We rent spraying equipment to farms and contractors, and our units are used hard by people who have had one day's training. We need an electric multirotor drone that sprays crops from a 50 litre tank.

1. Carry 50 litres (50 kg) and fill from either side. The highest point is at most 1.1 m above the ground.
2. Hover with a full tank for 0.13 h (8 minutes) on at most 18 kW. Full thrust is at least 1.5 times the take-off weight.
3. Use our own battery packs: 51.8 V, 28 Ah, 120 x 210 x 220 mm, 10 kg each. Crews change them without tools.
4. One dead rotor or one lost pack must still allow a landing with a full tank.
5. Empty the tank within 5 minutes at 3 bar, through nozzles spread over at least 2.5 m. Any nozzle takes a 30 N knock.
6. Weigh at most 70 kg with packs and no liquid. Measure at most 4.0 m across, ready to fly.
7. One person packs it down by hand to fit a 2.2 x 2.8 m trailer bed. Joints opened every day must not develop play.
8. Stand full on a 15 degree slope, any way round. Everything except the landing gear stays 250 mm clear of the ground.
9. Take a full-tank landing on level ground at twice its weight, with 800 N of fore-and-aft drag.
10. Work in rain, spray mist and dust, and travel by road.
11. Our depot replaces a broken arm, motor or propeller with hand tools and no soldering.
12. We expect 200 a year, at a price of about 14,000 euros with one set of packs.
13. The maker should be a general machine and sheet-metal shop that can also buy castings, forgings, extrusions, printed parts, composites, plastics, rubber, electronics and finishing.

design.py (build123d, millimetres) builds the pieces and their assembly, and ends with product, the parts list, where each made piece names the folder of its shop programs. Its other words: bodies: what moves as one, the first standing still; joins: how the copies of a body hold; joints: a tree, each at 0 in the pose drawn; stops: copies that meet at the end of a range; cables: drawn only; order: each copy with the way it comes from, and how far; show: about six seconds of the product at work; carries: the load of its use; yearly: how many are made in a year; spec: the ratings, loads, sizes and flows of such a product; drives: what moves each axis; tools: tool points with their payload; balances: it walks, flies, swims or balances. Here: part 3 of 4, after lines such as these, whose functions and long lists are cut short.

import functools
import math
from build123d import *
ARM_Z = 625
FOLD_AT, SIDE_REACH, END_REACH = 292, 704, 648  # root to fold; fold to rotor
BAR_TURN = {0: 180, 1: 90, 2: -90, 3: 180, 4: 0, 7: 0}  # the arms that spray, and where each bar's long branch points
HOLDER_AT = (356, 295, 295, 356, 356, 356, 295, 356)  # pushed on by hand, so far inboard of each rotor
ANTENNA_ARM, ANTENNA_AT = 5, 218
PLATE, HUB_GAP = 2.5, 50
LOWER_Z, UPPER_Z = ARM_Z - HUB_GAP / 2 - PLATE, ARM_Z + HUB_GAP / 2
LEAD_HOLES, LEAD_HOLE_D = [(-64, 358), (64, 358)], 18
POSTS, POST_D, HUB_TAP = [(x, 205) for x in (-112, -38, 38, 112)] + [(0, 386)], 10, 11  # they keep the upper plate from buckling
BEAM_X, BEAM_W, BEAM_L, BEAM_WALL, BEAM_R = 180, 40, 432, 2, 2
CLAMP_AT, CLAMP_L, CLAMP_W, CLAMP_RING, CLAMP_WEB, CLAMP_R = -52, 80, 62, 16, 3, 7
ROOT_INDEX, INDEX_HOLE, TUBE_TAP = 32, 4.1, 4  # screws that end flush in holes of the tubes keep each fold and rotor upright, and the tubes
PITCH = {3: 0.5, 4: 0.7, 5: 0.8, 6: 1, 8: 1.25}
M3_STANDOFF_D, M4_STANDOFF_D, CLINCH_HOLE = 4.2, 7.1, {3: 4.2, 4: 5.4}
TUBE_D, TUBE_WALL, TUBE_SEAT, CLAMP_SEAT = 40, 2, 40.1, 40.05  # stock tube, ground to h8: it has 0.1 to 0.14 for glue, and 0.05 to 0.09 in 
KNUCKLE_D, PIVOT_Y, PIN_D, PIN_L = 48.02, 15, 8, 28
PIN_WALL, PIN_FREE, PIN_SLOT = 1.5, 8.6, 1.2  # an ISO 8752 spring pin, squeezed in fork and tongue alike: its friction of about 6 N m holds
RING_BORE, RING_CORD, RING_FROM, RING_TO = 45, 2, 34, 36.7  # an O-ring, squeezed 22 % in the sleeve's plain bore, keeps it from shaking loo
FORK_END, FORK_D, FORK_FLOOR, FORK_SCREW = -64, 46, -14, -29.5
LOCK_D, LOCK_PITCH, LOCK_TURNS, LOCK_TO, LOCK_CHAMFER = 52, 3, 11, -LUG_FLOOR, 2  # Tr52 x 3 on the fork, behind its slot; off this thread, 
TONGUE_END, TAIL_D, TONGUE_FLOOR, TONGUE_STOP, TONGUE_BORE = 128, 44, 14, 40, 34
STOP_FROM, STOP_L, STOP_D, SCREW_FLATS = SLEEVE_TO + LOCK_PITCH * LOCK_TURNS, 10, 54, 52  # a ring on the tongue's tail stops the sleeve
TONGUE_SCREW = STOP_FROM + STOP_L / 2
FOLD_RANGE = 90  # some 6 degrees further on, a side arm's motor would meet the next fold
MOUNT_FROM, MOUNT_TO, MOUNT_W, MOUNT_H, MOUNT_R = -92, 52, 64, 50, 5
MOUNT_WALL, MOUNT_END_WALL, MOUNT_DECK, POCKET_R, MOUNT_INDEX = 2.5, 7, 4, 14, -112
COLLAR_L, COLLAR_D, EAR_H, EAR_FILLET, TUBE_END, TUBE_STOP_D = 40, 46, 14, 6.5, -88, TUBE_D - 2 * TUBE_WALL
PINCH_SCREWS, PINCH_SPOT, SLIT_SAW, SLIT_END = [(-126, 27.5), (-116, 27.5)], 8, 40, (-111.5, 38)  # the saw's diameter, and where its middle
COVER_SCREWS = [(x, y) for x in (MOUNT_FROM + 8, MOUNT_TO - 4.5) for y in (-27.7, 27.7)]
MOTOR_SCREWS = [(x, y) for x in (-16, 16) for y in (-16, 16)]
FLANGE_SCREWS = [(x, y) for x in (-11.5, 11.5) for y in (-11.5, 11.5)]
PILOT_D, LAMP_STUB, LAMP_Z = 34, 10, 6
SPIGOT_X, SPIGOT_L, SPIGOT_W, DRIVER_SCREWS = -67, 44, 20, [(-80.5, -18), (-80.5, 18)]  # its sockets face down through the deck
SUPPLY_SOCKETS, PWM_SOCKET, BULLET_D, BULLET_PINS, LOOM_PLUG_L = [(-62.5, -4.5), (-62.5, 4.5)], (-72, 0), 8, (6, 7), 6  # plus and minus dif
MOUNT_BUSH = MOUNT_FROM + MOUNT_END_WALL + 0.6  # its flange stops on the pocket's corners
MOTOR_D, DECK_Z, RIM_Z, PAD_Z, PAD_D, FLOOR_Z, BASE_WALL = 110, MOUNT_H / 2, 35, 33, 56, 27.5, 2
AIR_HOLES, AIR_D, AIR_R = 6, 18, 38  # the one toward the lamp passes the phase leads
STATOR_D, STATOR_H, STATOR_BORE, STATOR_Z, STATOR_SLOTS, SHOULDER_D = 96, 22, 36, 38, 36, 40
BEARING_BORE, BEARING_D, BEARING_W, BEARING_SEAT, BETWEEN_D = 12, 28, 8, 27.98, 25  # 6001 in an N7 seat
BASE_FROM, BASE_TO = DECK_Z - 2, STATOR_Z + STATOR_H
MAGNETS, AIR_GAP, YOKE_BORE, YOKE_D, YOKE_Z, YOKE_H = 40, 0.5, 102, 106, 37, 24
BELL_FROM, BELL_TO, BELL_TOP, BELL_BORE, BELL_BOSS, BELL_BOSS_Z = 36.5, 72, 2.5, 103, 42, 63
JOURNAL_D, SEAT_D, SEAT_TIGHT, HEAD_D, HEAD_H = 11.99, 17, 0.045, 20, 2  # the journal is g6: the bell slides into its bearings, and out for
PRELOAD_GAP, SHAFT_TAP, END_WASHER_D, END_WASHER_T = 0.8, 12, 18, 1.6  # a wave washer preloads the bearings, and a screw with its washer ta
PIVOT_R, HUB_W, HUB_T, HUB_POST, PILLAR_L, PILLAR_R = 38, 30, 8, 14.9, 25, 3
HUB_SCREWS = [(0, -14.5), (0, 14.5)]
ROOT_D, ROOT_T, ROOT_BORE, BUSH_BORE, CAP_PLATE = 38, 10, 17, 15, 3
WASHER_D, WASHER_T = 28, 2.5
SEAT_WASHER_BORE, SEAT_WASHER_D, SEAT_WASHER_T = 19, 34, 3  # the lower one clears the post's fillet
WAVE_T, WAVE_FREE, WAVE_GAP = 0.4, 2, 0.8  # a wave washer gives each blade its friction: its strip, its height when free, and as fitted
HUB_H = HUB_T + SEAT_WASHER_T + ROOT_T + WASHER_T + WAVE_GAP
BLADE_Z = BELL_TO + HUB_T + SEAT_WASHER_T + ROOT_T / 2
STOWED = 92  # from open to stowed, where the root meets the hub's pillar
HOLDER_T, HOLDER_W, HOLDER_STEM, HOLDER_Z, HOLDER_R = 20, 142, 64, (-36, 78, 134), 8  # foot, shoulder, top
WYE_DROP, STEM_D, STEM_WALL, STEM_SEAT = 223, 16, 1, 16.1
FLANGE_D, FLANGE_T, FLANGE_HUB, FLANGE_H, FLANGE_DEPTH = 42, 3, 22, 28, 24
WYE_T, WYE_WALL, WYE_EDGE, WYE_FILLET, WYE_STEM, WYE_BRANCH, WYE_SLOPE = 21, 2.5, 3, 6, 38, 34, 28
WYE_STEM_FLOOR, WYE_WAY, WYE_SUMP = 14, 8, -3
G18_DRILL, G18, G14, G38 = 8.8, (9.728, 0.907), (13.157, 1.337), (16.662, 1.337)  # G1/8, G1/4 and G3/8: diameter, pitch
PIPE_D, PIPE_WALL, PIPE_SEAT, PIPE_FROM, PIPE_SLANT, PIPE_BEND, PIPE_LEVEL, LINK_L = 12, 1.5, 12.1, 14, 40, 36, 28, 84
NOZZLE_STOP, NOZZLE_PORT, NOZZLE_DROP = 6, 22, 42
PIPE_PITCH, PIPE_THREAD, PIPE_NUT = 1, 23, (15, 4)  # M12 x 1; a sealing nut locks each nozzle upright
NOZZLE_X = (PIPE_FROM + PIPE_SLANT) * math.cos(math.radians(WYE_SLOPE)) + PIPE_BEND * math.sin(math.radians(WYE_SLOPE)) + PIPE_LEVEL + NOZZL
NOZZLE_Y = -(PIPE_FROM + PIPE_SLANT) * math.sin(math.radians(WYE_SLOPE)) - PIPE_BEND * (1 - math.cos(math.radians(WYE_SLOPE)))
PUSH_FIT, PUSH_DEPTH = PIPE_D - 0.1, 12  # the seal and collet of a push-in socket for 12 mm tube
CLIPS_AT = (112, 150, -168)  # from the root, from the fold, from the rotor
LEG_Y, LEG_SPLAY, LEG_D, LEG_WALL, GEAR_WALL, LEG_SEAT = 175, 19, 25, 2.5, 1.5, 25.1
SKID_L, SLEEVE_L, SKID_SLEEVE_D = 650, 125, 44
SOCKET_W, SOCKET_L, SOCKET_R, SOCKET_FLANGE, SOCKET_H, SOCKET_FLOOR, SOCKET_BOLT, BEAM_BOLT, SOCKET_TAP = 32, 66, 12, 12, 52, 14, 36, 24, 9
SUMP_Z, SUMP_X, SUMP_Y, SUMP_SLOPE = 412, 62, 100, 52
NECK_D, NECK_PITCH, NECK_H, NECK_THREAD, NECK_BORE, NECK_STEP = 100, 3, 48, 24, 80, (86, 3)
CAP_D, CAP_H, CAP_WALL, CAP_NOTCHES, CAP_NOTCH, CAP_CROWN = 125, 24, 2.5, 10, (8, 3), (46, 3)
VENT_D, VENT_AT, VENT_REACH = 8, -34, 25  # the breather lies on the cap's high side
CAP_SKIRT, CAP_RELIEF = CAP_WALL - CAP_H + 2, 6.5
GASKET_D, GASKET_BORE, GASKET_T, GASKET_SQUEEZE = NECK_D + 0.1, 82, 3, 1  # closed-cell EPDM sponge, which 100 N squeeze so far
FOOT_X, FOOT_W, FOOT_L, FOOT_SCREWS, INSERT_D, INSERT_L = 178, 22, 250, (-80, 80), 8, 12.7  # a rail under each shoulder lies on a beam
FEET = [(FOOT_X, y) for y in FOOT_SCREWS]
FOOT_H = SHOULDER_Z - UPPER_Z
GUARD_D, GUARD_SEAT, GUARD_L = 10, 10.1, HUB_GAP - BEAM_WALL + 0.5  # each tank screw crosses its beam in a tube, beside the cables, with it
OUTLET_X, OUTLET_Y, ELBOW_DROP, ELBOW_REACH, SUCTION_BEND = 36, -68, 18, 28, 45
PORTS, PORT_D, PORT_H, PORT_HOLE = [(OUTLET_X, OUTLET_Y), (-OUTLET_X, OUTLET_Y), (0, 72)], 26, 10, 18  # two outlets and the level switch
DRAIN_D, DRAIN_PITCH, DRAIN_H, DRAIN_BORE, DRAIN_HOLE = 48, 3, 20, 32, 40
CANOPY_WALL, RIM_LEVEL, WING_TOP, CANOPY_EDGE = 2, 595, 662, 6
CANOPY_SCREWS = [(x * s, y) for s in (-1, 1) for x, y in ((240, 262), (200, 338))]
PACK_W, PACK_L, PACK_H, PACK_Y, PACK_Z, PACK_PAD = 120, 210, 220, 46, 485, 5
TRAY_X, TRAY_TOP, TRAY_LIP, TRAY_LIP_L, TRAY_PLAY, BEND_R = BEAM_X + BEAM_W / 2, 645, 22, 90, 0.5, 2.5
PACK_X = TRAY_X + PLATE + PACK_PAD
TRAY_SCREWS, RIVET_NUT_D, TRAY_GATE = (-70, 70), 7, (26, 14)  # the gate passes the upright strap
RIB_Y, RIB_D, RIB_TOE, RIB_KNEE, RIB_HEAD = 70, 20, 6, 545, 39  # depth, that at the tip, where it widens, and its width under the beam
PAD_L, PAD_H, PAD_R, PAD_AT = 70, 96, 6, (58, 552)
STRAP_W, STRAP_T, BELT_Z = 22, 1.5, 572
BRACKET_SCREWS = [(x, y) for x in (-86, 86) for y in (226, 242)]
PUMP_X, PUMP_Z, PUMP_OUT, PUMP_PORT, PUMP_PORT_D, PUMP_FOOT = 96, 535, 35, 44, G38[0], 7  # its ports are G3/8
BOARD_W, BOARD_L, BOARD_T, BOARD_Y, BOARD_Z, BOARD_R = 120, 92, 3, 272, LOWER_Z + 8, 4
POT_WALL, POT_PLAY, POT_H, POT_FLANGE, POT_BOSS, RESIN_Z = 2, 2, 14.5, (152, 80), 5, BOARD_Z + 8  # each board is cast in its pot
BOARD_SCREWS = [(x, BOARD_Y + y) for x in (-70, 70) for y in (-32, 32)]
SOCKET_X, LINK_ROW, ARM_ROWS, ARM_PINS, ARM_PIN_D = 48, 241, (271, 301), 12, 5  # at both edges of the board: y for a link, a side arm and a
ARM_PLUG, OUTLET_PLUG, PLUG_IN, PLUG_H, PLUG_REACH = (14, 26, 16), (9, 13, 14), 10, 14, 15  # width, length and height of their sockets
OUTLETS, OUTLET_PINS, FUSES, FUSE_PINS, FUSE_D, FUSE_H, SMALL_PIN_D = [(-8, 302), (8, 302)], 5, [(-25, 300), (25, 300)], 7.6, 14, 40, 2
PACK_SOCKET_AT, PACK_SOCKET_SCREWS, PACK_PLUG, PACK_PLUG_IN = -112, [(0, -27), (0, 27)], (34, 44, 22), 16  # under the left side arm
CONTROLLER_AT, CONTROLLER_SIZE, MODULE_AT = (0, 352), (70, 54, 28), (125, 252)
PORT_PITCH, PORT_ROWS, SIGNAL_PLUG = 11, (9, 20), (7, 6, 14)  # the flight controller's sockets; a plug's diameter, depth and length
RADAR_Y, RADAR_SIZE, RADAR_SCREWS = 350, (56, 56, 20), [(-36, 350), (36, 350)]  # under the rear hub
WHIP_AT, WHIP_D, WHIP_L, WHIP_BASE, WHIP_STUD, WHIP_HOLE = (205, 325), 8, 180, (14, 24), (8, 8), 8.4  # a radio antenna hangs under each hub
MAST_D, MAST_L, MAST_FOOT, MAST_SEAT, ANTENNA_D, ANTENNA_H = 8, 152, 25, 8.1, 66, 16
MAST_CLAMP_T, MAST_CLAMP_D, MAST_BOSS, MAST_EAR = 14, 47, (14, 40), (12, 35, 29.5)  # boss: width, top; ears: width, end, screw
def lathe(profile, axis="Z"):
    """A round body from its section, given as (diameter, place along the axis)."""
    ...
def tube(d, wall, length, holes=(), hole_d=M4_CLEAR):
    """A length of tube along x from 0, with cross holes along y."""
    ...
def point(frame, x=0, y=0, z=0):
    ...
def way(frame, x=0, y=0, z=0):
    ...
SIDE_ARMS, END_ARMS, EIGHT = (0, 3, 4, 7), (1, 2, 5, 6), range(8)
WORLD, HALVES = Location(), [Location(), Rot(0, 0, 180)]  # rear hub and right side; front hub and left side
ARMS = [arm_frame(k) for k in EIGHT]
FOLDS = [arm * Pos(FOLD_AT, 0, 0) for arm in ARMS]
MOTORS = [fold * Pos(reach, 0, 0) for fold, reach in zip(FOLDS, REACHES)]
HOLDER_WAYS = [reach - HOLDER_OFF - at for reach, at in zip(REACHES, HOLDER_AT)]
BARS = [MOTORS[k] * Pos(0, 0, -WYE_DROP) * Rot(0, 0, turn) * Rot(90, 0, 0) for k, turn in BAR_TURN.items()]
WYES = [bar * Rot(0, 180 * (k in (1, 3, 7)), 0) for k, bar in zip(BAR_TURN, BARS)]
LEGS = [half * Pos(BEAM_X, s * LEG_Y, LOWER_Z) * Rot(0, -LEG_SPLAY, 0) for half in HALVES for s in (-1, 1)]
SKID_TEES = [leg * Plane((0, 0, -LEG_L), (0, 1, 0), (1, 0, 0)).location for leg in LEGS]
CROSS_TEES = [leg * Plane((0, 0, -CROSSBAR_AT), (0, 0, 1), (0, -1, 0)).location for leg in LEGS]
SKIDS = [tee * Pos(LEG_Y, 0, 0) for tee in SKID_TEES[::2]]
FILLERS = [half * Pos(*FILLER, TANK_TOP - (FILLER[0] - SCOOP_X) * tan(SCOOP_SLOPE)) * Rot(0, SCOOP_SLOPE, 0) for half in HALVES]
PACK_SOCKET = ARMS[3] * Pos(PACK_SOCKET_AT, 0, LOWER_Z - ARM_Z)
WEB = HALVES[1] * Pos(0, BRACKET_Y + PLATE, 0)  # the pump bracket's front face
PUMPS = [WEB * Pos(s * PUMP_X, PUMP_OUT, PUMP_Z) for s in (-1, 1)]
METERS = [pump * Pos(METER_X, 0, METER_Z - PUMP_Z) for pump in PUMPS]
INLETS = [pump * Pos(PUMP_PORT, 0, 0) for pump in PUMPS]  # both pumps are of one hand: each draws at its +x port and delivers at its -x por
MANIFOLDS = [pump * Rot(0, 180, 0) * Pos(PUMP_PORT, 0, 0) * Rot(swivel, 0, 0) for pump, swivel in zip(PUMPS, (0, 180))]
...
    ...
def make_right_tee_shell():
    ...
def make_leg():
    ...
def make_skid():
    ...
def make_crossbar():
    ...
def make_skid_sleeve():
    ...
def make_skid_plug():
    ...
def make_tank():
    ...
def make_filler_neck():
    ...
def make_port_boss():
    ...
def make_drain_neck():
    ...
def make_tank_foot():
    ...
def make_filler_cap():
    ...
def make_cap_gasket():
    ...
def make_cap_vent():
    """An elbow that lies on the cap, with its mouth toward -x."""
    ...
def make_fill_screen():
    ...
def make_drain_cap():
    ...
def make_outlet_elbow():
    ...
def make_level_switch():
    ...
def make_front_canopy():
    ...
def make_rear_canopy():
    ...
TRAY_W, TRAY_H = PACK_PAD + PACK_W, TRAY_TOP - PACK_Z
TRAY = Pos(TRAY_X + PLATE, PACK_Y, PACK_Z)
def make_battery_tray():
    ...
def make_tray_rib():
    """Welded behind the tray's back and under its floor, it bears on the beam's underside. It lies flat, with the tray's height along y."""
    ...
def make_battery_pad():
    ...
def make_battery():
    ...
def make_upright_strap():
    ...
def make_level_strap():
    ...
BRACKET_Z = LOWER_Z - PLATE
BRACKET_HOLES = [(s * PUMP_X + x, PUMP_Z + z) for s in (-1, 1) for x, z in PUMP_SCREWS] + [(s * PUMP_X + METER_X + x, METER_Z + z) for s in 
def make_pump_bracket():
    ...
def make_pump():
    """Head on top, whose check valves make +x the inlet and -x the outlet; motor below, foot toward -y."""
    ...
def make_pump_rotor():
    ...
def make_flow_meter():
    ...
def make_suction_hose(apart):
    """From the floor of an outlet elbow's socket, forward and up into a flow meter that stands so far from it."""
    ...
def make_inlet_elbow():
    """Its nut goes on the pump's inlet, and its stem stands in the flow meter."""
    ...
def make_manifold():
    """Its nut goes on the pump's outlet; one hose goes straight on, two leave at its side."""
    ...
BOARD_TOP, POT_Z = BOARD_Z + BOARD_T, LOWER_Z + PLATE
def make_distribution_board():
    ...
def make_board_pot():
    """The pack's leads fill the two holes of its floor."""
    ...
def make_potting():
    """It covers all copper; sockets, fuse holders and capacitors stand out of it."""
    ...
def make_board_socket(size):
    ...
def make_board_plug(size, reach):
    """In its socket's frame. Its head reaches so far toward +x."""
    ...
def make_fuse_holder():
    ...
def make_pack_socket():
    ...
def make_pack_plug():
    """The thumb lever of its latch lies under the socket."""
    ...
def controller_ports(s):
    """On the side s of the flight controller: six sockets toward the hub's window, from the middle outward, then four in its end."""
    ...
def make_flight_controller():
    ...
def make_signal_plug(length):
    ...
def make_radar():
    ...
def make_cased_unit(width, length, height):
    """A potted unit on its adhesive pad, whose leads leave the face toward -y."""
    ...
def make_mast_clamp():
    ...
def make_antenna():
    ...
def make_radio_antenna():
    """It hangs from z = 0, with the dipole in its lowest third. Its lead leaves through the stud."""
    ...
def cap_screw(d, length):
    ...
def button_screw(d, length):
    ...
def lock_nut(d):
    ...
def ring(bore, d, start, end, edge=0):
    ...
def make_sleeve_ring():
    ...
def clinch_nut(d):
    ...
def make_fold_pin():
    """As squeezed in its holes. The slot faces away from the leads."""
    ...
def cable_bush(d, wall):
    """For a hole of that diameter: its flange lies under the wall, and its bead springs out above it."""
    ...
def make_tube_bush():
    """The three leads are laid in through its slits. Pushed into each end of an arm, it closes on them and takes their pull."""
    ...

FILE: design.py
def make_edge_trim():
    """It is bonded over the end of a beam's inner wall, which lies toward -y from the origin."""
    with BuildPart() as part:
        with BuildSketch():
            with Locations((0, 1.5)):
                Rectangle(BEAM_WALL + 2, 8, align=(Align.CENTER, Align.MAX))
            Rectangle(BEAM_WALL + 0.1, 8, align=(Align.CENTER, Align.MAX), mode=Mode.SUBTRACT)
        extrude(amount=HUB_GAP / 2 - BEAM_WALL - 0.5, both=True)
    return part.part


def make_rivet_nut():
    return lathe([(5, 0), (RIVET_NUT_D, 0), (RIVET_NUT_D, -10), (5, -10)])


# ---- Places
def spots(places, z=0, turn=(0, 0, 0)):
    return [Location((x, y, z), turn) for x, y in places]


def on_boards(places):
    """Frames on both boards, each with x toward the nearer side."""
    return [half * Location((x, y, BOARD_TOP), 180 * (x < 0)) for half in HALVES for x, y in places]


def copies(piece, frames, *offsets):
    """The piece in each frame, at each of the offsets."""
    return [frame * offset * piece for frame in frames for offset in offsets or [WORLD]]


OVER, ALONG_X, ALONG_Y, UPRIGHT = (180, 0, 0), (0, 90, 0), (-90, 0, 0), (0, -90, 0)  # a piece's z turned down, to +x, to +y; its x turned up
TOP_Z, COVER_Z, CLAMP_Z = UPPER_Z + PLATE, -DECK_Z - PLATE, BELL_TO + HUB_H
SPRAYING = [MOTORS[k] for k in BAR_TURN]
PIVOTS = [(0, PIVOT_R), (0, -PIVOT_R)]
BLADES = [Location((0, s * PIVOT_R, BLADE_Z), s * (90 + STOWED)) for s in (1, -1)]
BEARINGS = [Pos(0, 0, BASE_FROM), Pos(0, 0, BASE_TO - BEARING_W)]
END_NOZZLES = [Pos(-NOZZLE_X, NOZZLE_Y) * Rot(0, 180, 0) * Rot(-90, 0, 0), Pos(NOZZLE_X + LINK_L + 2 * NOZZLE_STOP, NOZZLE_Y) * Rot(-90, 0, 0)]
LINE_NOZZLE = Pos(NOZZLE_X, NOZZLE_Y) * Rot(-90, 0, 0)
CLIPS = [frame * Pos(x, 0, 0) for k in BAR_TURN for frame, x in zip((ARMS[k], FOLDS[k], MOTORS[k]), CLIPS_AT)]
GEAR_BOLTS = [frame * Pos(at) * Pos(0, 0, half) for leg, low, cross in zip(LEGS, SKID_TEES, CROSS_TEES) for frame, bolts in
              ((leg * Pos(0, 0, -SOCKET_BOLT) * Rot(*ALONG_X), [(Vector(), SOCKET_W / 2)]), (low, tee_bolts(*SKID_TEE)), (cross, tee_bolts(*CROSS_TEE)[:1])) for at, half in bolts]
GEAR_NUTS = [bolt * Pos(0, 0, -(SOCKET_W if n % 4 == 0 else 2 * tee_bolts(*SKID_TEE)[0][1])) * Rot(*OVER) for n, bolt in enumerate(GEAR_BOLTS)]
CROSS_AT, CROSS_HALF = tee_bolts(*CROSS_TEE)[1]
SUMP = Pos(0, 0, SUMP_Z) * Rot(*OVER)
BOSSES = [Location((*at, SUMP_Z), OVER) for at in PORTS]
ELBOWS = [boss * Location((0, 0, PORT_H), math.degrees(math.atan2(-run.X, -run.Y))) for boss, run in zip(BOSSES, SUCTIONS)]  # each swivels toward its flow meter
HOSE_STARTS = [elbow * Pos(0, ELBOW_REACH - PUSH_DEPTH, ELBOW_DROP) for elbow in ELBOWS]
CAPS = [filler * Pos(0, 0, NECK_H + GASKET_T - GASKET_SQUEEZE) for filler in FILLERS]
PACKS = [half * Pos(PACK_X + PACK_W / 2, PACK_Y, PACK_Z) for half in HALVES]

PACK_SOCKETS = [half * PACK_SOCKET for half in HALVES[::-1]]
PACK_PLUG_AT = Pos(PACK_PLUG[0] / 2, 0, -PACK_PLUG[2] / 2)
SOCKETS = on_boards([(s * SOCKET_X, ARM_ROWS[row]) for s, row in ((1, 0), (1, 1), (-1, 1), (-1, 0))])
LINK_SOCKETS, OUTLET_SOCKETS = on_boards([(-SOCKET_X, LINK_ROW), (SOCKET_X, LINK_ROW)]), on_boards(OUTLETS)
CONTROLLER = HALVES[1] * Pos(*CONTROLLER_AT, TOP_Z)
SIGNAL_PORTS = {s: [CONTROLLER * port for port in controller_ports(s)] for s in (-1, 1)}
MODULES, RADIO, RADAR = [half * Location((*MODULE_AT, TOP_Z), -90) for half in HALVES], Location((-MODULE_AT[0], MODULE_AT[1], TOP_Z), 90), Pos(0, RADAR_Y, LOWER_Z)
FOLD_SCREWS = [Location((x, s * SCREW_FLATS / 2, 0), (-90 * s, 0, 0)) for x in (FORK_SCREW, TONGUE_SCREW) for s in (1, -1)]
PIPE_NUTS = [nozzle * Rot(0, turn, 0) * Pos(0, 0, NOZZLE_PORT) for nozzle, turn in ((END_NOZZLES[0], -90), (LINE_NOZZLE, -90), (LINE_NOZZLE, 90), (END_NOZZLES[1], -90))]
MAST = ARMS[ANTENNA_ARM] * Pos(ANTENNA_AT, 0, 0)
TUBE_BUSHES = [end for arm, motor in zip(ARMS, MOTORS) for end in (arm * Pos(TUBE_START, 0, 0), motor * Location((MOUNT_BUSH, 0, 0), 180))]
PLUS_PORT, MINUS_PORT, PWM_PORT = spots([*SUPPLY_SOCKETS, PWM_SOCKET], DECK_Z - MOUNT_DECK, OVER)

if __name__ == "__main__":
    assembly = Compound(children=[
        *copies(make_lower_plate(), HALVES, Pos(0, 0, LOWER_Z)),  # Lower hub plate
        *copies(make_upper_plate(), HALVES, Pos(0, 0, UPPER_Z)),  # Upper hub plate
        *copies(make_side_beam(), HALVES, Pos(BEAM_X, 0, ARM_Z)),  # Side beam
        *copies(make_edge_trim(), HALVES, *[Pos(BEAM_X - (BEAM_W - BEAM_WALL) / 2, 0, ARM_Z) * end * Pos(0, BEAM_L / 2, 0) for end in HALVES]),  # Edge trim
        *copies(make_beam_spacer(), HALVES, *spots(BEAM_HOLES, LOWER_Z + PLATE + BEAM_WALL, UPRIGHT)),  # Beam spacer
        *copies(cap_screw(8, 70), HALVES, *spots(BEAM_HOLES, TOP_Z)),  # Beam bolt, thread lock
        *copies(cap_screw(6, 10), HALVES, *spots(LEG_TOPS, LOWER_Z + PLATE)),  # Gear screw, thread lock
        *copies(make_hub_post(), HALVES, *spots(POSTS, LOWER_Z + PLATE)),  # Hub post
        *copies(cap_screw(5, 12), HALVES, *spots(SCREW_HOLES + POSTS, LOWER_Z, OVER), *spots(SCREW_HOLES + POSTS, TOP_Z)),  # Hub screw, thread lock
        *copies(cap_screw(5, 65), HALVES, *spots(BOLT_HOLES, TOP_Z)),  # Hub bolt
        *copies(lock_nut(5), HALVES, *spots(BOLT_HOLES, LOWER_Z, OVER)),  # Hub nut
        *copies(button_screw(4, 10), HALVES, *spots(INDEX_HOLES, TOP_Z)),  # Root index screw, thread lock
        *copies(make_root_clamp(), ARMS, Pos(CLAMP_AT, 0, 0)),  # Root clamp
        *copies(make_inner_tube(), ARMS, Pos(TUBE_START, 0, 0)),  # Inner arm tube
        *copies(make_tube_bush(), TUBE_BUSHES),  # Tube bush
        *copies(make_root_cuff(), ARMS),  # Root cuff
        *copies(make_fold_fork(), FOLDS),  # Fold fork
        *copies(make_fold_tongue(), FOLDS),  # Fold tongue
        *copies(make_fold_pin(), FOLDS, Pos(0, PIVOT_Y, -PIN_L / 2)),  # Fold pin
        *copies(make_lock_sleeve(), FOLDS),  # Lock sleeve
        *copies(make_sleeve_ring(), FOLDS, Location(((RING_FROM + RING_TO) / 2, 0, 0), ALONG_X)),  # Sleeve O-ring
        *copies(make_stop_ring(), FOLDS),  # Stop ring
        *copies(button_screw(4, 8), FOLDS, *FOLD_SCREWS),  # Fold screw, thread lock
        *copies(make_outer_tube(SIDE_REACH), [FOLDS[k] for k in SIDE_ARMS], Pos(TONGUE_STOP, 0, 0)),  # Long arm tube
        *copies(make_outer_tube(END_REACH), [FOLDS[k] for k in END_ARMS], Pos(TONGUE_STOP, 0, 0)),  # Short arm tube
        *copies(make_motor_mount(), MOTORS),  # Motor mount
        *copies(cap_screw(4, 14), MOTORS, *spots(PINCH_SCREWS, EAR_H / 2)),  # Pinch screw, thread lock
        *copies(button_screw(4, 8), MOTORS, Location((MOUNT_INDEX, -SCREW_FLATS / 2, 0), (90, 0, 0))),  # Mount index screw, thread lock
        *copies(make_mount_cover(), MOTORS, Pos(0, 0, COVER_Z)),  # Mount cover
        *copies(button_screw(3, 8), MOTORS, *spots(COVER_SCREWS, COVER_Z, OVER)),  # Cover screw, thread lock
        *copies(make_motor_controller(), MOTORS, Pos(0, 0, DECK_Z)),  # Motor controller
        *copies(cap_screw(4, 12), MOTORS, *spots(DRIVER_SCREWS, DECK_Z - MOUNT_DECK, OVER)),  # Controller screw, thread lock
        *copies(make_bullet_plug(BULLET_PINS[0]), MOTORS, PLUS_PORT),  # Loom plus plug
        *copies(make_bullet_plug(BULLET_PINS[1]), MOTORS, MINUS_PORT),  # Loom minus plug
        *copies(make_signal_plug(LOOM_PLUG_L), MOTORS, PWM_PORT),  # Loom signal plug
        *copies(make_arm_lamp(), MOTORS, Location((MOUNT_TO, 0, LAMP_Z), ALONG_X)),  # Arm lamp
        *copies(make_motor_base(), MOTORS),  # Motor base
        *copies(cap_screw(4, 12), MOTORS, *spots(MOTOR_SCREWS, DECK_Z - MOUNT_DECK, OVER)),  # Motor screw, thread lock
        *copies(cable_bush(AIR_D, MOUNT_DECK + FLOOR_Z - DECK_Z), MOTORS, Pos(AIR_R, 0, DECK_Z - MOUNT_DECK)),  # Lead bush
        *copies(make_stator(), MOTORS, Pos(0, 0, STATOR_Z)),  # Motor stator
        *copies(ring(18.2, BEARING_D, 0, BEARING_W, 0.3), MOTORS, *BEARINGS),  # Bearing outer ring
        *copies(ring(BEARING_BORE, 17.1, 0, BEARING_W, 0.3), MOTORS, *BEARINGS),  # Bearing inner ring
        *copies(make_bearing_spacer(), MOTORS, Pos(0, 0, BASE_FROM + BEARING_W)),  # Bearing spacer
        *copies(make_motor_shaft(), MOTORS),  # Motor shaft
        *copies(ring(BEARING_BORE + 0.2, SEAT_D, 0, PRELOAD_GAP), MOTORS, Pos(0, 0, BASE_TO)),  # Preload washer
        *copies(ring(6.4, END_WASHER_D, -END_WASHER_T, 0), MOTORS, Pos(0, 0, BASE_FROM)),  # Shaft washer
        *copies(cap_screw(6, 12), MOTORS, Location((0, 0, BASE_FROM - END_WASHER_T), OVER)),  # Shaft screw, thread lock
        *copies(make_motor_bell(), MOTORS),  # Motor bell
        *copies(make_magnet_ring(), MOTORS, Pos(0, 0, YOKE_Z)),  # Magnet ring
        *copies(make_propeller_hub(), MOTORS, Pos(0, 0, BELL_TO)),  # Propeller hub
        *copies(ring(SEAT_WASHER_BORE, SEAT_WASHER_D, 0, SEAT_WASHER_T), MOTORS, *spots(PIVOTS, BELL_TO + HUB_T)),  # Blade seat washer
        *copies(ring(BUSH_BORE, WASHER_D, 0, WASHER_T), MOTORS, *spots(PIVOTS, CLAMP_Z - WAVE_GAP - WASHER_T)),  # Blade washer
        *copies(ring(BUSH_BORE, WASHER_D, 0, WAVE_GAP), MOTORS, *spots(PIVOTS, CLAMP_Z - WAVE_GAP)),  # Wave washer
        *copies(make_blade_cw(), MOTORS[::2], *BLADES),  # Propeller blade CW
        *copies(make_blade_ccw(), MOTORS[1::2], *BLADES),  # Propeller blade CCW
        *copies(make_blade_tang(), MOTORS, *BLADES),  # Blade tang
        *copies(make_blade_bush(), MOTORS, *BLADES),  # Blade bush
        *copies(make_propeller_clamp(), MOTORS, Pos(0, 0, CLAMP_Z)),  # Propeller clamp
        *copies(cap_screw(5, 35), MOTORS, *spots(HUB_SCREWS, CLAMP_Z + CAP_PLATE)),  # Propeller screw, thread lock
        *copies(ring(6.4, END_WASHER_D, 0, END_WASHER_T), MOTORS, *spots(PIVOTS, CLAMP_Z + CAP_PLATE)),  # Pivot washer
        *copies(cap_screw(6, 16), MOTORS, *spots(PIVOTS, CLAMP_Z + CAP_PLATE + END_WASHER_T)),  # Pivot screw, thread lock
        *copies(make_blade_holder(), [motor * Pos(-at, 0, 0) for motor, at in zip(MOTORS, HOLDER_AT)], Plane.YZ.offset(-HOLDER_T / 2).location),  # Blade holder
        *copies(make_spray_flange(), SPRAYING, Pos(0, 0, COVER_Z)),  # Spray flange
        *copies(clinch_nut(3), SPRAYING, *spots(FLANGE_SCREWS, -DECK_Z)),  # Flange nut
        *copies(button_screw(3, 8), SPRAYING, *spots(FLANGE_SCREWS, COVER_Z - FLANGE_T, OVER)),  # Flange screw, thread lock
        *copies(tube(STEM_D, STEM_WALL, STEM_L), BARS, Location((0, WYE_STEM_FLOOR, 0), 90)),  # Spray stem
        *copies(make_spray_wye(), WYES),  # Spray wye
        *copies(make_hose_fitting(), WYES, Pos(0, 0, WYE_T / 2)),  # Hose fitting
        *copies(make_branch_pipe(), BARS, Rot(0, 180, 0), WORLD),  # Branch pipe
        *copies(make_link_pipe(), BARS, Pos(NOZZLE_X + NOZZLE_STOP, NOZZLE_Y)),  # Link pipe
        *copies(make_nozzle_body(False), BARS, *END_NOZZLES),  # End nozzle body
        *copies(make_nozzle_body(True), BARS, LINE_NOZZLE),  # Line nozzle body
        *copies(thin_nut(PIPE_D, *PIPE_NUT), BARS, *PIPE_NUTS),  # Pipe nut
        *copies(make_nozzle_cap(), BARS, *[at * Pos(0, 0, -NOZZLE_DROP) for at in (*END_NOZZLES, LINE_NOZZLE)]),  # Nozzle cap
        *copies(make_hose_clip(), CLIPS),  # Hose clip
        *copies(make_leg_socket(), LEGS),  # Leg socket
        *copies(make_leg(), LEGS, Location((0, 0, -SOCKET_FLOOR), ALONG_X)),  # Leg
        *copies(make_skid_tee(), SKID_TEES),  # Skid tee
        *copies(make_left_tee_shell(), CROSS_TEES),  # Left tee shell
        *copies(make_right_tee_shell(), CROSS_TEES),  # Right tee shell
        *copies(make_crossbar(), HALVES, Pos(-CROSSBAR_L / 2, LEG_Y, point(CROSS_TEES[0])[2])),  # Crossbar
        *copies(make_skid(), SKIDS, Pos(-SKID_L / 2, 0, 0) * Rot(90, 0, 0)),  # Skid
        *copies(make_skid_sleeve(), SKIDS, *[half * Pos(SKID_L / 2 - SLEEVE_L, 0, 0) for half in HALVES]),  # Skid sleeve
        *copies(make_skid_plug(), SKIDS, *[half * Pos(SKID_L / 2, 0, 0) for half in HALVES]),  # Skid plug
        *copies(cap_screw(4, 40), GEAR_BOLTS),  # Leg bolt
        *copies(cap_screw(4, 35), CROSS_TEES, Pos(CROSS_AT) * Pos(0, 0, CROSS_HALF)),  # Crossbar bolt
        *copies(lock_nut(4), GEAR_NUTS),  # Leg nut
        *copies(lock_nut(4), CROSS_TEES, Pos(CROSS_AT) * Location((0, 0, -CROSS_HALF), OVER)),  # Crossbar nut
        Location() * make_tank(),  # Tank-1
        *copies(make_filler_neck(), FILLERS),  # Filler neck
        *copies(make_fill_screen(), FILLERS, Pos(0, 0, NECK_H - NECK_STEP[1])),  # Fill screen
        *copies(make_filler_cap(), CAPS),  # Filler cap
        *copies(make_cap_gasket(), CAPS, Pos(0, 0, -GASKET_T)),  # Cap gasket
        *copies(make_cap_vent(), CAPS, Pos(VENT_AT, 0, CAP_WALL)),  # Cap vent
        *copies(make_tank_foot(), HALVES, Pos(FOOT_X, 0, UPPER_Z + FOOT_H / 2)),  # Tank foot
        *copies(ring(6, INSERT_D + 0.08, -INSERT_L, 0), HALVES, *spots(FEET, UPPER_Z, OVER)),  # Foot insert
        *copies(make_tank_spacer(), HALVES, *spots(FEET, UPPER_Z - BEAM_WALL - GUARD_L, UPRIGHT)),  # Tank spacer
        *copies(cap_screw(6, 60), HALVES, *spots(FEET, UPPER_Z - BEAM_WALL - GUARD_L, OVER)),  # Tank screw, thread lock
        *copies(make_port_boss(), BOSSES),  # Port boss
        *copies(make_outlet_elbow(), ELBOWS),  # Outlet elbow
        BOSSES[2] * Pos(0, 0, PORT_H) * make_level_switch(),  # Level switch-1
        SUMP * make_drain_neck(),  # Drain neck-1
        SUMP * Pos(0, 0, DRAIN_H) * make_drain_cap(),  # Drain cap-1
        HALVES[1] * make_front_canopy(),  # Front canopy-1
        HALVES[0] * make_rear_canopy(),  # Rear canopy-1
        *copies(ring(4, M4_STANDOFF_D, 0, 10), HALVES, *spots(CANOPY_SCREWS, UPPER_Z)),  # Canopy standoff
        *copies(button_screw(4, 8), HALVES, *spots(CANOPY_SCREWS, WING_TOP)),  # Canopy screw, nylon patch
        *copies(make_battery_tray(), HALVES, TRAY),  # Battery tray
        *copies(make_tray_rib(), HALVES, *[TRAY * Location((0, s * RIB_Y + PLATE / 2, 0), (90, 0, 0)) for s in (-1, 1)]),  # Tray rib
        *copies(make_rivet_nut(), HALVES, *[Location((TRAY_X, PACK_Y + y, ARM_Z), ALONG_X) for y in TRAY_SCREWS]),  # Rivet nut
        *copies(button_screw(5, 12), HALVES, *[Location((TRAY_X + PLATE, PACK_Y + y, ARM_Z), ALONG_X) for y in TRAY_SCREWS]),  # Tray screw, thread lock
        *copies(make_battery_pad(), HALVES, *[Plane.YZ.shift_origin((0, PACK_Y + s * PAD_AT[0], PAD_AT[1])).offset(TRAY_X + PLATE).location for s in (-1, 1)]),  # Battery pad
        *copies(make_battery(), PACKS),  # Battery
        *copies(make_upright_strap(), PACKS, Location((0, 0, (PACK_H - PLATE) / 2), (90, 0, 0))),  # Upright strap
        *copies(make_level_strap(), HALVES, Location((TRAY_X + (TRAY_W + PLATE + STRAP_T) / 2, PACK_Y, BELT_Z), -90)),  # Level strap
        *copies(make_pack_socket(), PACK_SOCKETS),  # Battery socket
        *copies(clinch_nut(3), HALVES, *spots(SOCKET_HOLES, LOWER_Z + PLATE)),  # Socket nut
        *copies(button_screw(3, 8), PACK_SOCKETS, *spots(PACK_SOCKET_SCREWS, -3, OVER)),  # Socket screw, thread lock
        *copies(make_pack_plug(), PACK_SOCKETS, PACK_PLUG_AT),  # Battery plug
        WEB * Pos(0, 0, BRACKET_Z) * make_pump_bracket(),  # Pump bracket-1
        *copies(clinch_nut(4), HALVES[1:], *spots(BRACKET_SCREWS, LOWER_Z + PLATE)),  # Bracket nut
        *copies(button_screw(4, 8), HALVES[1:], *spots(BRACKET_SCREWS, BRACKET_Z, OVER)),  # Bracket screw, thread lock
        *copies(make_pump(), PUMPS),  # Pump
        *copies(make_pump_rotor(), PUMPS),  # Pump rotor
        *copies(make_flow_meter(), METERS),  # Flow meter
        *copies(clinch_nut(4), [WEB], *[Location((x, -PLATE, z), (90, 0, 0)) for x, z in BRACKET_HOLES]),  # Pump nut
        *copies(button_screw(4, 12), [WEB], *[Location((x, PUMP_FOOT, z), ALONG_Y) for x, z in BRACKET_HOLES]),  # Pump screw, thread lock
        HOSE_STARTS[0] * make_suction_hose(SUCTIONS[0].length),  # Suction hose-1
        HOSE_STARTS[1] * make_suction_hose(SUCTIONS[1].length),  # Long suction hose-1
        *copies(make_inlet_elbow(), INLETS),  # Inlet elbow
        *copies(make_manifold(), MANIFOLDS),  # Manifold
        *copies(cable_bush(LEAD_HOLE_D, PLATE), HALVES, *spots(LEAD_HOLES, LOWER_Z), *spots(LEAD_HOLES, TOP_Z, OVER)),  # Hub grommet
        *copies(make_distribution_board(), HALVES, Pos(0, BOARD_Y, BOARD_Z)),  # Distribution board
        *copies(make_board_pot(), HALVES),  # Board pot
        *copies(make_potting(), HALVES),  # Potting
        *copies(ring(3, M3_STANDOFF_D, 0, PLATE + POT_H - POT_WALL), HALVES, *spots(BOARD_SCREWS, LOWER_Z)),  # Board standoff
        *copies(button_screw(3, 8), HALVES, *spots(BOARD_SCREWS, POT_Z + POT_H)),  # Board screw, thread lock
        *copies(make_board_socket(ARM_PLUG), SOCKETS),  # Arm socket
        *copies(make_board_plug(ARM_PLUG, PLUG_REACH), SOCKETS),  # Arm plug
        *copies(make_board_socket(ARM_PLUG), LINK_SOCKETS),  # Link socket
        *copies(make_board_plug(ARM_PLUG, PLUG_REACH), LINK_SOCKETS),  # Link plug
        *copies(make_board_socket(OUTLET_PLUG), OUTLET_SOCKETS),  # Outlet socket
        *copies(make_board_plug(OUTLET_PLUG, OUTLET_PLUG[0] / 2), OUTLET_SOCKETS),  # Outlet plug
        *copies(make_fuse_holder(), on_boards(FUSES)),  # Fuse holder
        CONTROLLER * make_flight_controller(),  # Flight controller-1
        *copies(make_signal_plug(SIGNAL_PLUG[2]), SIGNAL_PORTS[-1] + SIGNAL_PORTS[1]),  # Signal plug
        *copies(make_cased_unit(54, 40, 14), MODULES),  # Power module
        RADIO * make_cased_unit(60, 40, 14),  # Radio receiver-1
        *copies(make_radio_antenna(), HALVES, Pos(*WHIP_AT, LOWER_Z)),  # Radio antenna
        *copies(thin_nut(8, 13, 4), HALVES, Pos(*WHIP_AT, LOWER_Z + PLATE)),  # Antenna nut, thread lock
        RADAR * make_radar(),  # Terrain radar-1
        *copies(clinch_nut(4), HALVES[:1], *spots(RADAR_SCREWS, LOWER_Z + PLATE)),  # Radar nut
        *copies(button_screw(4, 8), HALVES[:1], *spots(RADAR_SCREWS, LOWER_Z - 3, OVER)),  # Radar screw, thread lock
        MAST * Plane.YZ.location * make_mast_clamp(),  # Mast clamp-1
        MAST * Location((0, MAST_EAR[0] / 2, -MAST_EAR[2]), ALONG_Y) * cap_screw(4, 12),  # Mast screw, thread lock-1
        MAST * Location((0, 0, MAST_FOOT), UPRIGHT) * tube(MAST_D, 1, MAST_L),  # Antenna mast-1
        MAST * Pos(0, 0, MAST_FOOT + MAST_L) * make_antenna(),  # Satellite antenna-1
    ])


# ---- The product
def named(piece, k, each=1):
    """The copies of a piece that belong to arm, hub or bar number k."""
    return [f"{piece}-{k * each + n + 1}" for n in range(each)]


def one(piece, k):
    return f"{piece}-{k + 1}"


def every(piece, count):
    return named(piece, 0, count)


def outer_tube(k):
    return one("Long arm tube", SIDE_ARMS.index(k)) if k in SIDE_ARMS else one("Short arm tube", END_ARMS.index(k))


def blades(k):
    return named("Propeller blade CCW" if k % 2 else "Propeller blade CW", k // 2, 2)

def under_motor(k):
    """What hangs under a motor: a spray bar, or nothing."""
    if k not in BAR_TURN:
        return []
    b = list(BAR_TURN).index(k)
    counts = {"Spray flange": 1, "Flange nut": 4, "Flange screw, thread lock": 4, "Spray stem": 1, "Spray wye": 1, "Hose fitting": 1, "Branch pipe": 2, "Link pipe": 1,
              "End nozzle body": 2, "Line nozzle body": 1, "Pipe nut": 4, "Nozzle cap": 3}
    return [copy for piece, each in counts.items() for copy in named(piece, b, each)] + named("Hose clip", b, 3)[1:]


def made(folder, material, finish, **more):
    return {"folder": folder, "material": material, "finish": finish, **more}


def bought(name, finish, grams, material=None, **more):
    return {"bought": name, "finish": finish, "grams": grams, **({"material": material} if material else {}), **more}


def standard(name, finish="stainless steel"):
    return {"bought": name, "finish": finish}


def thread(male, d, pitch, start, end):
    return {"male": male, "d": d, "pitch": pitch, "from": list(start), "to": list(end)}


def tapped(d, places, z0, z1):
    return [thread(False, d, PITCH[d], (*at, z0), (*at, z1)) for at in places]


def through_wall(x, sides):
    return [thread(False, TUBE_TAP, PITCH[TUBE_TAP], (x, s * TUBE_D / 2, 0), (x, s * (TUBE_D / 2 - TUBE_WALL), 0)) for s in sides]


AL, AL_SHEET, NYLON = "aluminium 6061-T6", "aluminium 5052-H32", "PA6-GF30"
BLACK, CARBON, MOULDED, YELLOW, WHITE = "#26262b anodised", "#2e2e35 plastic", "#232327 plastic", "#fbe81e plastic", "#f6f4f0 plastic"
ARM_TUBE = "roll-wrapped carbon fibre tube 40 x 36, ground to h8, plain, to length"
MOTOR_KIT = "frameless brushless outrunner motor 9622, 100 KV, 52 V 5 kW, 36 slots, 40 magnets, 8 mm2 leads with bullet plugs"
PUMP_UNIT = "diaphragm pump with brushless motor 52 V 100 W, 8 L/min, 10 bar, driver built in with a PWM input: it stands still without a signal"
HEAVY_PAIR = "two 6 mm contacts, 90 A lasting, 150 A peak"
NOZZLE_THREADS = [thread(True, *G38, (0, 0, -NOZZLE_DROP), (0, 0, -NOZZLE_DROP - 10)),
                  *[thread(False, PIPE_D, PIPE_PITCH, (s * NOZZLE_PORT, 0, 0), (s * (NOZZLE_STOP - 1), 0, 0)) for s in (-1, 1)]]
SWIVEL_NUT = [thread(False, *G38, (-10, 0, 0), (0, 0, 0))]
PIECES = {
    "Lower hub plate": made("lower_plate", AL, BLACK),
    "Upper hub plate": made("upper_plate", AL, BLACK),
    "Side beam": made("side_beam", AL, BLACK),
    "Beam spacer": made("beam_spacer", AL, "aluminium"),
    "Hub post": made("hub_post", AL, BLACK),
    "Root clamp": made("root_clamp", AL, BLACK),
    "Root cuff": made("root_cuff", NYLON, CARBON),
    "Fold fork": made("fold_fork", "aluminium 7075-T6", BLACK),
    "Fold tongue": made("fold_tongue", "aluminium 7075-T6", BLACK),
    "Lock sleeve": made("lock_sleeve", "aluminium 7075-T6", BLACK),
    "Stop ring": made("stop_ring", AL, BLACK),
    "Motor mount": made("motor_mount", AL, BLACK),
    "Mount cover": made("mount_cover", AL, BLACK),
    "Motor base": made("motor_base", AL, BLACK),
    "Motor bell": made("motor_bell", AL, BLACK),
    "Motor shaft": made("motor_shaft", "stainless steel 420", "stainless steel"),
    "Bearing spacer": made("bearing_spacer", AL, "aluminium"),
    "Propeller hub": made("propeller_hub", "aluminium 7075-T6", BLACK),
    "Propeller clamp": made("propeller_clamp", "aluminium 7075-T6", BLACK),
    "Propeller blade CW": made("blade_cw", NYLON, "#4b4a54 plastic"),
    "Propeller blade CCW": made("blade_ccw", NYLON, "#4b4a54 plastic"),
    "Blade tang": made("blade_tang", "aluminium 7075-T6", "aluminium"),
    "Blade holder": made("blade_holder", "foam", MOULDED),
    "Spray flange": made("spray_flange", AL, BLACK),
    "Spray wye": made("spray_wye", AL, BLACK, threads=[thread(False, *G18, (0, 0, WYE_T / 2), (0, 0, 0))]),
    "Branch pipe": made("branch_pipe", "aluminium 6061-T4", BLACK),
    "Link pipe": made("link_pipe", "aluminium 6061-T4", BLACK),
    "Leg socket": made("leg_socket", AL, BLACK),
    "Leg": made("leg", AL, BLACK),
    "Skid": made("skid", AL, BLACK),
    "Crossbar": made("crossbar", AL, BLACK),
    "Skid tee": made("skid_tee", NYLON, MOULDED),
    "Left tee shell": made("left_tee_shell", NYLON, MOULDED),
    "Right tee shell": made("right_tee_shell", NYLON, MOULDED),
    "Skid sleeve": made("skid_sleeve", "foam", "#3a3a3e plastic"),
    "Tank": made("tank", "HDPE", WHITE),
    "Filler neck": made("filler_neck", "HDPE", WHITE, threads=[thread(True, NECK_D, NECK_PITCH, (0, 0, NECK_H - NECK_THREAD), (0, 0, NECK_H))]),
    "Filler cap": made("filler_cap", "PP", "#34343b plastic", threads=[thread(False, NECK_D, NECK_PITCH, (0, 0, -CAP_RELIEF), (0, 0, CAP_SKIRT))]),
    "Cap gasket": made("cap_gasket", "foam", "black rubber"),
    "Tank foot": made("tank_foot", "HDPE", WHITE),
    "Port boss": made("port_boss", "HDPE", WHITE),
    "Drain neck": made("drain_neck", "HDPE", WHITE),
    "Front canopy": made("front_canopy", "ASA", YELLOW),
    "Rear canopy": made("rear_canopy", "ASA", YELLOW),
    "Battery tray": made("battery_tray", AL_SHEET, BLACK),
    "Tray rib": made("tray_rib", AL_SHEET, BLACK),
    "Battery pad": made("battery_pad", "foam", MOULDED),
    "Pump bracket": made("pump_bracket", AL_SHEET, BLACK),
    "Distribution board": made("distribution_board", "FR4", "green plastic"),
    "Board pot": made("board_pot", "PBT-GF30 V0", MOULDED),
    "Mast clamp": made("mast_clamp", AL, BLACK),
    "Tank spacer": made("tank_spacer", AL, "aluminium"),
    "Inner arm tube": bought(ARM_TUBE, CARBON, 137, "carbon fibre", threads=through_wall(FORK_TAP, (-1, 1))),
    **{f"{size} arm tube": bought(f"{ARM_TUBE}, {size.lower()}", CARBON, grams, "carbon fibre", threads=through_wall(TONGUE_TAP, (-1, 1)) + through_wall(reach + MOUNT_INDEX - TONGUE_STOP, [-1]))
       for size, reach, grams in (("Long", SIDE_REACH, 213), ("Short", END_REACH, 192))},
    "Spray stem": bought("carbon fibre tube 16 x 14, to length", CARBON, 13, "carbon fibre"),
    "Antenna mast": bought("carbon fibre tube 8 x 6, to length", CARBON, 5, "carbon fibre"),
    "Motor stator": bought(MOTOR_KIT, "copper", 615),
    "Magnet ring": bought(MOTOR_KIT, "steel", 240),
    "Motor controller": bought("field-oriented speed controller 52 V 120 A, potted in a finned aluminium case with sealed sockets, opto-isolated PWM input, current-limited 5 V lamp outlet", "#3c3c42 paint", 150,
                               threads=tapped(4, DRIVER_SCREWS, 0, 10)),
    "Arm lamp": bought("LED navigation lamp 5 V 1 W", WHITE, 12, "PC"),
    "End nozzle body": bought("end nozzle body with diaphragm check valve, M12 x 1 port", MOULDED, 22, "PP", threads=NOZZLE_THREADS[:2]),
    "Line nozzle body": bought("through nozzle body with diaphragm check valve, M12 x 1 ports", MOULDED, 25, "PP", threads=NOZZLE_THREADS),
    "Pipe nut": bought("sealing lock nut M12 x 1", MOULDED, 1, "acetal (POM)", threads=[thread(False, PIPE_D, PIPE_PITCH, (0, 0, 0), (0, 0, PIPE_NUT[1]))]),
    "Nozzle cap": bought("winged nozzle cap G3/8 with seal and flat-fan tip 110-02", "#c8321e plastic", 6, "acetal (POM)", threads=[thread(False, *G38, (0, 0, 0), (0, 0, -10))]),
    "Hose fitting": bought("push-in fitting G1/8 for 8 mm hose, with seal", "stainless steel", 10, threads=[thread(True, *G18, (0, 0, 0), (0, 0, -7))]),
    "Hose clip": bought("hose clip tie, 40 mm tube to 8 mm hose", MOULDED, 2, "PA6", flexible=True),
    "Skid plug": bought("rubber end plug for tube 25 x 1.5", "black rubber", 6, "rubber EPDM"),
    "Fill screen": bought("filler strainer basket 85 mm, 50 mesh", "grey plastic", 25, "PP"),
    "Cap vent": bought("push-in elbow breather valve 8 mm", "black rubber", 3, "rubber EPDM"),
    "Outlet elbow": bought("tank outlet G1/4 with seal, 50 mesh strainer and swivel elbow for 12 mm hose", "#d8d8dc plastic", 22, threads=[thread(True, *G14, (0, 0, 0), (0, 0, -9))]),
    "Level switch": bought("float level switch G1/4, with seal", "grey plastic", 15, "PP", threads=[thread(True, *G14, (0, 0, 0), (0, 0, -9))]),
    "Drain cap": bought("drain cap M48 x 3 with seal", MOULDED, 30, "PP", threads=[thread(False, DRAIN_D, DRAIN_PITCH, (0, 0, 0), (0, 0, -14))]),
    "Pump": bought(PUMP_UNIT, MOULDED, 380, threads=[thread(True, *G38, (s * PUMP_PORT, 0, 0), (s * (PUMP_PORT - 10), 0, 0)) for s in (-1, 1)]),
    "Pump rotor": bought(PUMP_UNIT, "steel", 120),
    "Flow meter": bought("turbine flow meter 5 V, 0.5 to 10 L/min, 12 mm push fit", "#d8d8dc plastic", 45, "PP"),
    "Suction hose": bought("polyurethane hose 12 x 8, to length", "#dfe8da plastic", 16, "TPU"),
    "Long suction hose": bought("polyurethane hose 12 x 8, to length, long", "#dfe8da plastic", 19, "TPU"),
    "Inlet elbow": bought("elbow with G3/8 swivel nut, seal and 12 mm stem", MOULDED, 10, "PP", threads=SWIVEL_NUT),
    "Hub grommet": bought("rubber cable bush for an 18 mm hole", "black rubber", 1, "rubber EPDM"),
    "Tube bush": bought("slit rubber strain relief bush for a 36 mm bore and three leads", "black rubber", 10, "rubber EPDM"),
    "Edge trim": bought("adhesive-lined rubber edge trim for 2 mm, to length", "black rubber", 1, "rubber EPDM"),
    "Wave washer": bought(f"wave spring washer {BUSH_BORE} x {WASHER_D}, strip {WAVE_T}, {WAVE_FREE} high when free", "stainless steel", 1.4, "stainless spring steel 301"),
    "Preload washer": bought("wave spring washer 12.2 x 17, strip 0.25, 1.6 high when free", "stainless steel", 0.2, "stainless spring steel 301"),
    **{f"{use} washer": bought("large washer ISO 7093 M6", "stainless steel", 2.8, "stainless steel 304") for use in ("Shaft", "Pivot")},
    "Blade seat washer": bought(f"nylon washer DIN 125 M18, {SEAT_WASHER_BORE} x {SEAT_WASHER_D} x {SEAT_WASHER_T}", "black plastic", 2.1, "PA6"),
    "Blade bush": bought("plain bronze bush ISO 4379 15 x 17 x 10", "bronze", 4.4, "phosphor bronze"),
    "Foot insert": bought("heat-set insert M6 x 12.7, 8.7 over its knurl, for an 8 mm hole", "brass", 3, "brass C360", threads=tapped(6, [(0, 0)], 0, -INSERT_L)),
    "Lead bush": bought("rubber cable bush for an 18 mm hole, long", "black rubber", 1, "rubber EPDM"),
    "Manifold": bought("manifold with G3/8 swivel nut and seal, to three 8 mm push-in sockets", MOULDED, 24, "PP", threads=SWIVEL_NUT),
    "Battery": bought("lithium polymer battery 14S 51.8 V 28 Ah in a hard case, with fuse, thermistor and a protection board that reports cell voltages, current, charge and temperature over isolated CAN", "#e6f0ee plastic", 10000),
    "Upright strap": bought("hook-and-loop cinch strap 22 x 800", "#18181c fabric", 18, "fabric"),
    "Level strap": bought("hook-and-loop cinch strap 22 x 820", "#18181c fabric", 18, "fabric"),
    "Battery socket": bought("sealed anti-spark power socket 100 V, 350 A lasting, 500 A peak, with four signal contacts, flanged", MOULDED, 70),
    "Battery plug": bought("sealed anti-spark power plug 100 V, 350 A lasting, 500 A peak, with four signal contacts and latch", MOULDED, 75),
    **{f"{use} socket": bought(f"sealed keyed board socket, {HEAVY_PAIR}", "#e8b820 plastic", 12) for use in ("Arm", "Link")},
    **{f"{use} plug": bought(f"sealed keyed angle plug, {HEAVY_PAIR}", "#e8b820 plastic", 14) for use in ("Arm", "Link")},
    "Outlet socket": bought("sealed keyed board socket, two contacts, 100 V 15 A", "#e8b820 plastic", 2),
    "Outlet plug": bought("sealed keyed plug, two contacts, 100 V 15 A", "#e8b820 plastic", 3),
    "Signal plug": bought("sealed keyed signal plug, 6 mm, four contacts", MOULDED, 1.5),
    "Loom signal plug": bought("sealed keyed signal plug, 6 mm, four contacts, short", MOULDED, 1),
    **{f"Loom {pole} plug": bought(f"sealed bullet plug {d} mm, 90 A lasting, 150 A peak", finish, 3) for pole, d, finish in zip(("plus", "minus"), BULLET_PINS, ("#c8321e plastic", MOULDED))},
    "Fuse holder": bought("sealed upright fuse holder with a ceramic fuse 6.3 x 32, 6.3 A, breaking 10 kA at 125 V DC", MOULDED, 10),
    "Potting": bought("soft two-part polyurethane potting resin, V0, clear", "clear", 110, "polyurethane rubber"),
    "Flight controller": bought("sealed flight controller 5 V 3 W with three inertial units, barometer, two supply inputs, two CAN ports for the packs and current-limited ports, on adhesive pad", "#55585e paint", 120),
    "Power module": bought("potted power module 52 V to 5 V 5 A that measures and reports its input voltage, on adhesive pad", BLACK, 45),
    "Radio receiver": bought("sealed 2.4 GHz radio receiver 5 V 2 W with telemetry and two MMCX antenna sockets, on adhesive pad", MOULDED, 35),
    "Radio antenna": bought("flexible 2.4 GHz dipole whip antenna, M8 stud, coaxial lead with MMCX plug", MOULDED, 22, threads=[thread(True, 8, PITCH[8], (0, 0, 0), (0, 0, WHIP_STUD[1]))]),
    "Terrain radar": bought("sealed 24 GHz terrain-following radar 12 to 60 V 2 W, 0.5 to 30 m", MOULDED, 90),
    "Satellite antenna": bought("satellite receiver and compass 5 V 1 W", WHITE, 45),
    "Rivet nut": bought("thin-head rivet nut M5", "stainless steel", 1.5, threads=tapped(5, [(0, 0)], 0, -10)),
    "Bearing outer ring": standard("BEARING 6001"), "Bearing inner ring": standard("BEARING 6001"),  # ordered as 6001-2RS, sealed on both sides
    "Fold pin": bought(f"heavy slotted spring pin ISO 8752 {PIN_D} x {PIN_L}, {PIN_FREE} across when free", "stainless steel", 6, "stainless spring steel 301"),
    "Blade washer": standard("NYLON M14", "black plastic"), "Sleeve O-ring": standard(f"ORING {RING_BORE}x{RING_CORD}", "black rubber"),
    "Bracket nut": standard("CLINCH M4"), "Pump nut": standard("CLINCH M4"), "Radar nut": standard("CLINCH M4"), "Socket nut": standard("CLINCH M3"), "Flange nut": standard("CLINCH M3"),
    "Canopy screw, nylon patch": standard("ISO7380 M4x8", "#fbe81e paint"), "Canopy standoff": standard("STANDOFF M4x10"), "Board standoff": standard("STANDOFF M3x15"),
    "Hub nut": standard("ISO7040 M5"), "Leg nut": standard("ISO10511 M4"), "Crossbar nut": standard("ISO10511 M4"), "Antenna nut, thread lock": standard("ISO4035 M8"),
    **{name: standard(f"ISO4762 {size}") for name, size in {
        "Beam bolt, thread lock": "M8x70", "Gear screw, thread lock": "M6x10", "Hub bolt": "M5x65", "Hub screw, thread lock": "M5x12", "Pinch screw, thread lock": "M4x14",
        "Motor screw, thread lock": "M4x12", "Controller screw, thread lock": "M4x12", "Shaft screw, thread lock": "M6x12", "Propeller screw, thread lock": "M5x35",
        "Pivot screw, thread lock": "M6x16", "Leg bolt": "M4x40", "Crossbar bolt": "M4x35", "Tank screw, thread lock": "M6x60", "Mast screw, thread lock": "M4x12"}.items()},
    **{name: standard(f"ISO7380 {size}") for name, size in {
        "Root index screw, thread lock": "M4x10", "Mount index screw, thread lock": "M4x8", "Fold screw, thread lock": "M4x8", "Cover screw, thread lock": "M3x8",
        "Flange screw, thread lock": "M3x8", "Tray screw, thread lock": "M5x12", "Socket screw, thread lock": "M3x8", "Bracket screw, thread lock": "M4x8",
        "Radar screw, thread lock": "M4x8", "Pump screw, thread lock": "M4x12", "Board screw, thread lock": "M3x8"}.items()},
}

LOOM_PLUGS, SUCTION_HOSES = ("Loom plus plug", "Loom minus plug", "Loom signal plug"), ["Suction hose-1", "Long suction hose-1"]
BODIES, JOINS, JOINTS, STOPS, DRIVES = {"frame": ["Lower hub plate-1"]}, [], [], [], []
for k in EIGHT:
    n, after_this, fold, motor = k + 1, (k + 1) % 8 + 1, FOLDS[k], MOTORS[k]
    outer, rotor, unlocked = f"outer arm {n}", f"rotor {n}", 360 * LOCK_TURNS
    BODIES[outer] = [*(one(piece, k) for piece in ("Fold tongue", "Sleeve O-ring", "Stop ring", "Motor mount", "Mount index screw, thread lock", "Mount cover", "Motor controller", "Arm lamp",
                                                   "Motor base", "Motor stator", "Lead bush", *LOOM_PLUGS)),
                     outer_tube(k), named("Tube bush", k, 2)[1], *named("Fold screw, thread lock", k, 4)[2:], *named("Pinch screw, thread lock", k, 2), *named("Cover screw, thread lock", k, 4),
                     *named("Motor screw, thread lock", k, 4), *named("Controller screw, thread lock", k, 2), *named("Bearing outer ring", k, 2), *under_motor(k)]
    BODIES[f"sleeve {n}"], BODIES[f"holder {n}"] = [one("Lock sleeve", k)], [one("Blade holder", k)]
    BODIES[rotor] = [*(one(piece, k) for piece in ("Motor bell", "Magnet ring", "Motor shaft", "Bearing spacer", "Preload washer", "Shaft washer", "Shaft screw, thread lock",
                                                   "Propeller hub", "Propeller clamp")),
                     *(copy for piece in ("Bearing inner ring", "Blade seat washer", "Blade washer", "Wave washer", "Pivot washer", "Propeller screw, thread lock", "Pivot screw, thread lock")
                       for copy in named(piece, k, 2))]
    JOINS += [[one(a, k), one(b, k), how] for a, b, how in (
        ("Root clamp", "Inner arm tube", "clamp"), ("Root cuff", "Inner arm tube", "glue"), ("Fold fork", "Inner arm tube", "glue"), ("Fold pin", "Fold fork", "press"),
        ("Arm lamp", "Motor mount", "glue"), ("Motor stator", "Motor base", "glue"), ("Magnet ring", "Motor bell", "glue"), ("Motor shaft", "Motor bell", "press"),
        ("Lead bush", "Motor mount", "press"), ("Arm plug", "Arm socket", "press"), *[(plug, "Motor controller", "press") for plug in LOOM_PLUGS])]  # a plug holds by its contacts' springs
    JOINS += [[one("Fold tongue", k), outer_tube(k), "glue"], [one("Motor mount", k), outer_tube(k), "clamp"], [one("Arm socket", k), one("Distribution board", k // 4), "solder"]]
    JOINS += [[bush, seat, "press"] for bush, seat in zip(named("Tube bush", k, 2), (one("Inner arm tube", k), one("Motor mount", k)))]
    JOINS += [[copy, one("Motor base", k), "press"] for copy in named("Bearing outer ring", k, 2)]
    JOINTS += [  # open, an arm is locked by its sleeve; folded, it stays by the friction of its pin. The arms close like an iris: each goes home once the next is half way
        {"name": f"fold {n}", "type": "hinge", "on": "frame", "moves": outer, "at": point(fold, 0, PIVOT_Y), "axis": [0, 0, 1], "range": [0, FOLD_RANGE],
         "after": {f"lock {n}": unlocked, f"lock {after_this}": unlocked, f"fold {after_this}": FOLD_RANGE / 2}, "holds_by": [one("Fold pin", k), one("Fold tongue", k)]},
        # The sleeve rides on the tongue and folds with it; its thread takes the fork's, which is in line with it while the arm is open
        {"name": f"lock {n}", "type": "screw", "on": outer, "moves": f"sleeve {n}", "at": point(fold), "axis": way(fold, 1), "pitch": LOCK_PITCH, "range": [0, unlocked]},
        {"name": f"holder {n}", "type": "slide", "on": outer, "moves": f"holder {n}", "at": point(motor, -HOLDER_AT[k]), "axis": way(motor, -1), "range": [0, HOLDER_WAYS[k]], "loose": True},
        {"name": rotor, "type": "hinge", "on": outer, "moves": rotor, "at": point(motor, z=STATOR_Z), "axis": [0, 0, 1 if k % 2 else -1]}]
    STOPS += [{"joint": f"fold {n}", "at": at, "between": [one("Fold tongue", k), one("Fold fork", k)]} for at in (0, FOLD_RANGE)]
    STOPS += [{"joint": f"lock {n}", "at": at, "between": [one("Lock sleeve", k), stop]} for at, stop in ((0, one("Fold tongue", k)), (unlocked, one("Stop ring", k)))]
    # Rated: 68 A, 20 kPa in the air gap, and the windings 70 K warm in the rotor's wash. Hover asks 5.5 N m full and 3.1 empty.
    DRIVES += [{"joint": rotor, "by": [one("Motor stator", k), one("Magnet ring", k)], "rated": 6.5, "peak": 10, "speed": 4500 * 6}]
    for s, letter, copy, tang, bush, washer in zip((1, -1), "ab", blades(k), named("Blade tang", k, 2), named("Blade bush", k, 2), named("Blade washer", k, 2)):
        BODIES[f"blade {n}{letter}"] = [copy, tang, bush]
        JOINS += [[bush, tang, "press"], [copy, tang, "overmould"], [copy, bush, "overmould"]]
        JOINTS += [{"name": f"blade {n}{letter}", "type": "hinge", "on": rotor, "moves": f"blade {n}{letter}", "at": point(motor, 0, s * PIVOT_R, BLADE_Z), "axis": [0, 0, -s],
                    "range": [0, 2 * STOWED], "holds_by": [washer, copy]}]
        STOPS += [{"joint": f"blade {n}{letter}", "at": at, "between": [copy, one("Propeller hub", k)]} for at in (0, 2 * STOWED)]
for b, k in enumerate(BAR_TURN):
    JOINS += [[one("Spray stem", b), one("Spray flange", b), "glue"], *[[copy, one("Spray wye", b), "glue"] for copy in (one("Spray stem", b), *named("Branch pipe", b, 2))]]
    JOINS += [[nut, one("Mount cover", k), "press"] for nut in named("Flange nut", b, 4)]
    JOINS += [[clip, on, "clamp"] for clip, on in zip(named("Hose clip", b, 3), (one("Inner arm tube", k), outer_tube(k), outer_tube(k)))]
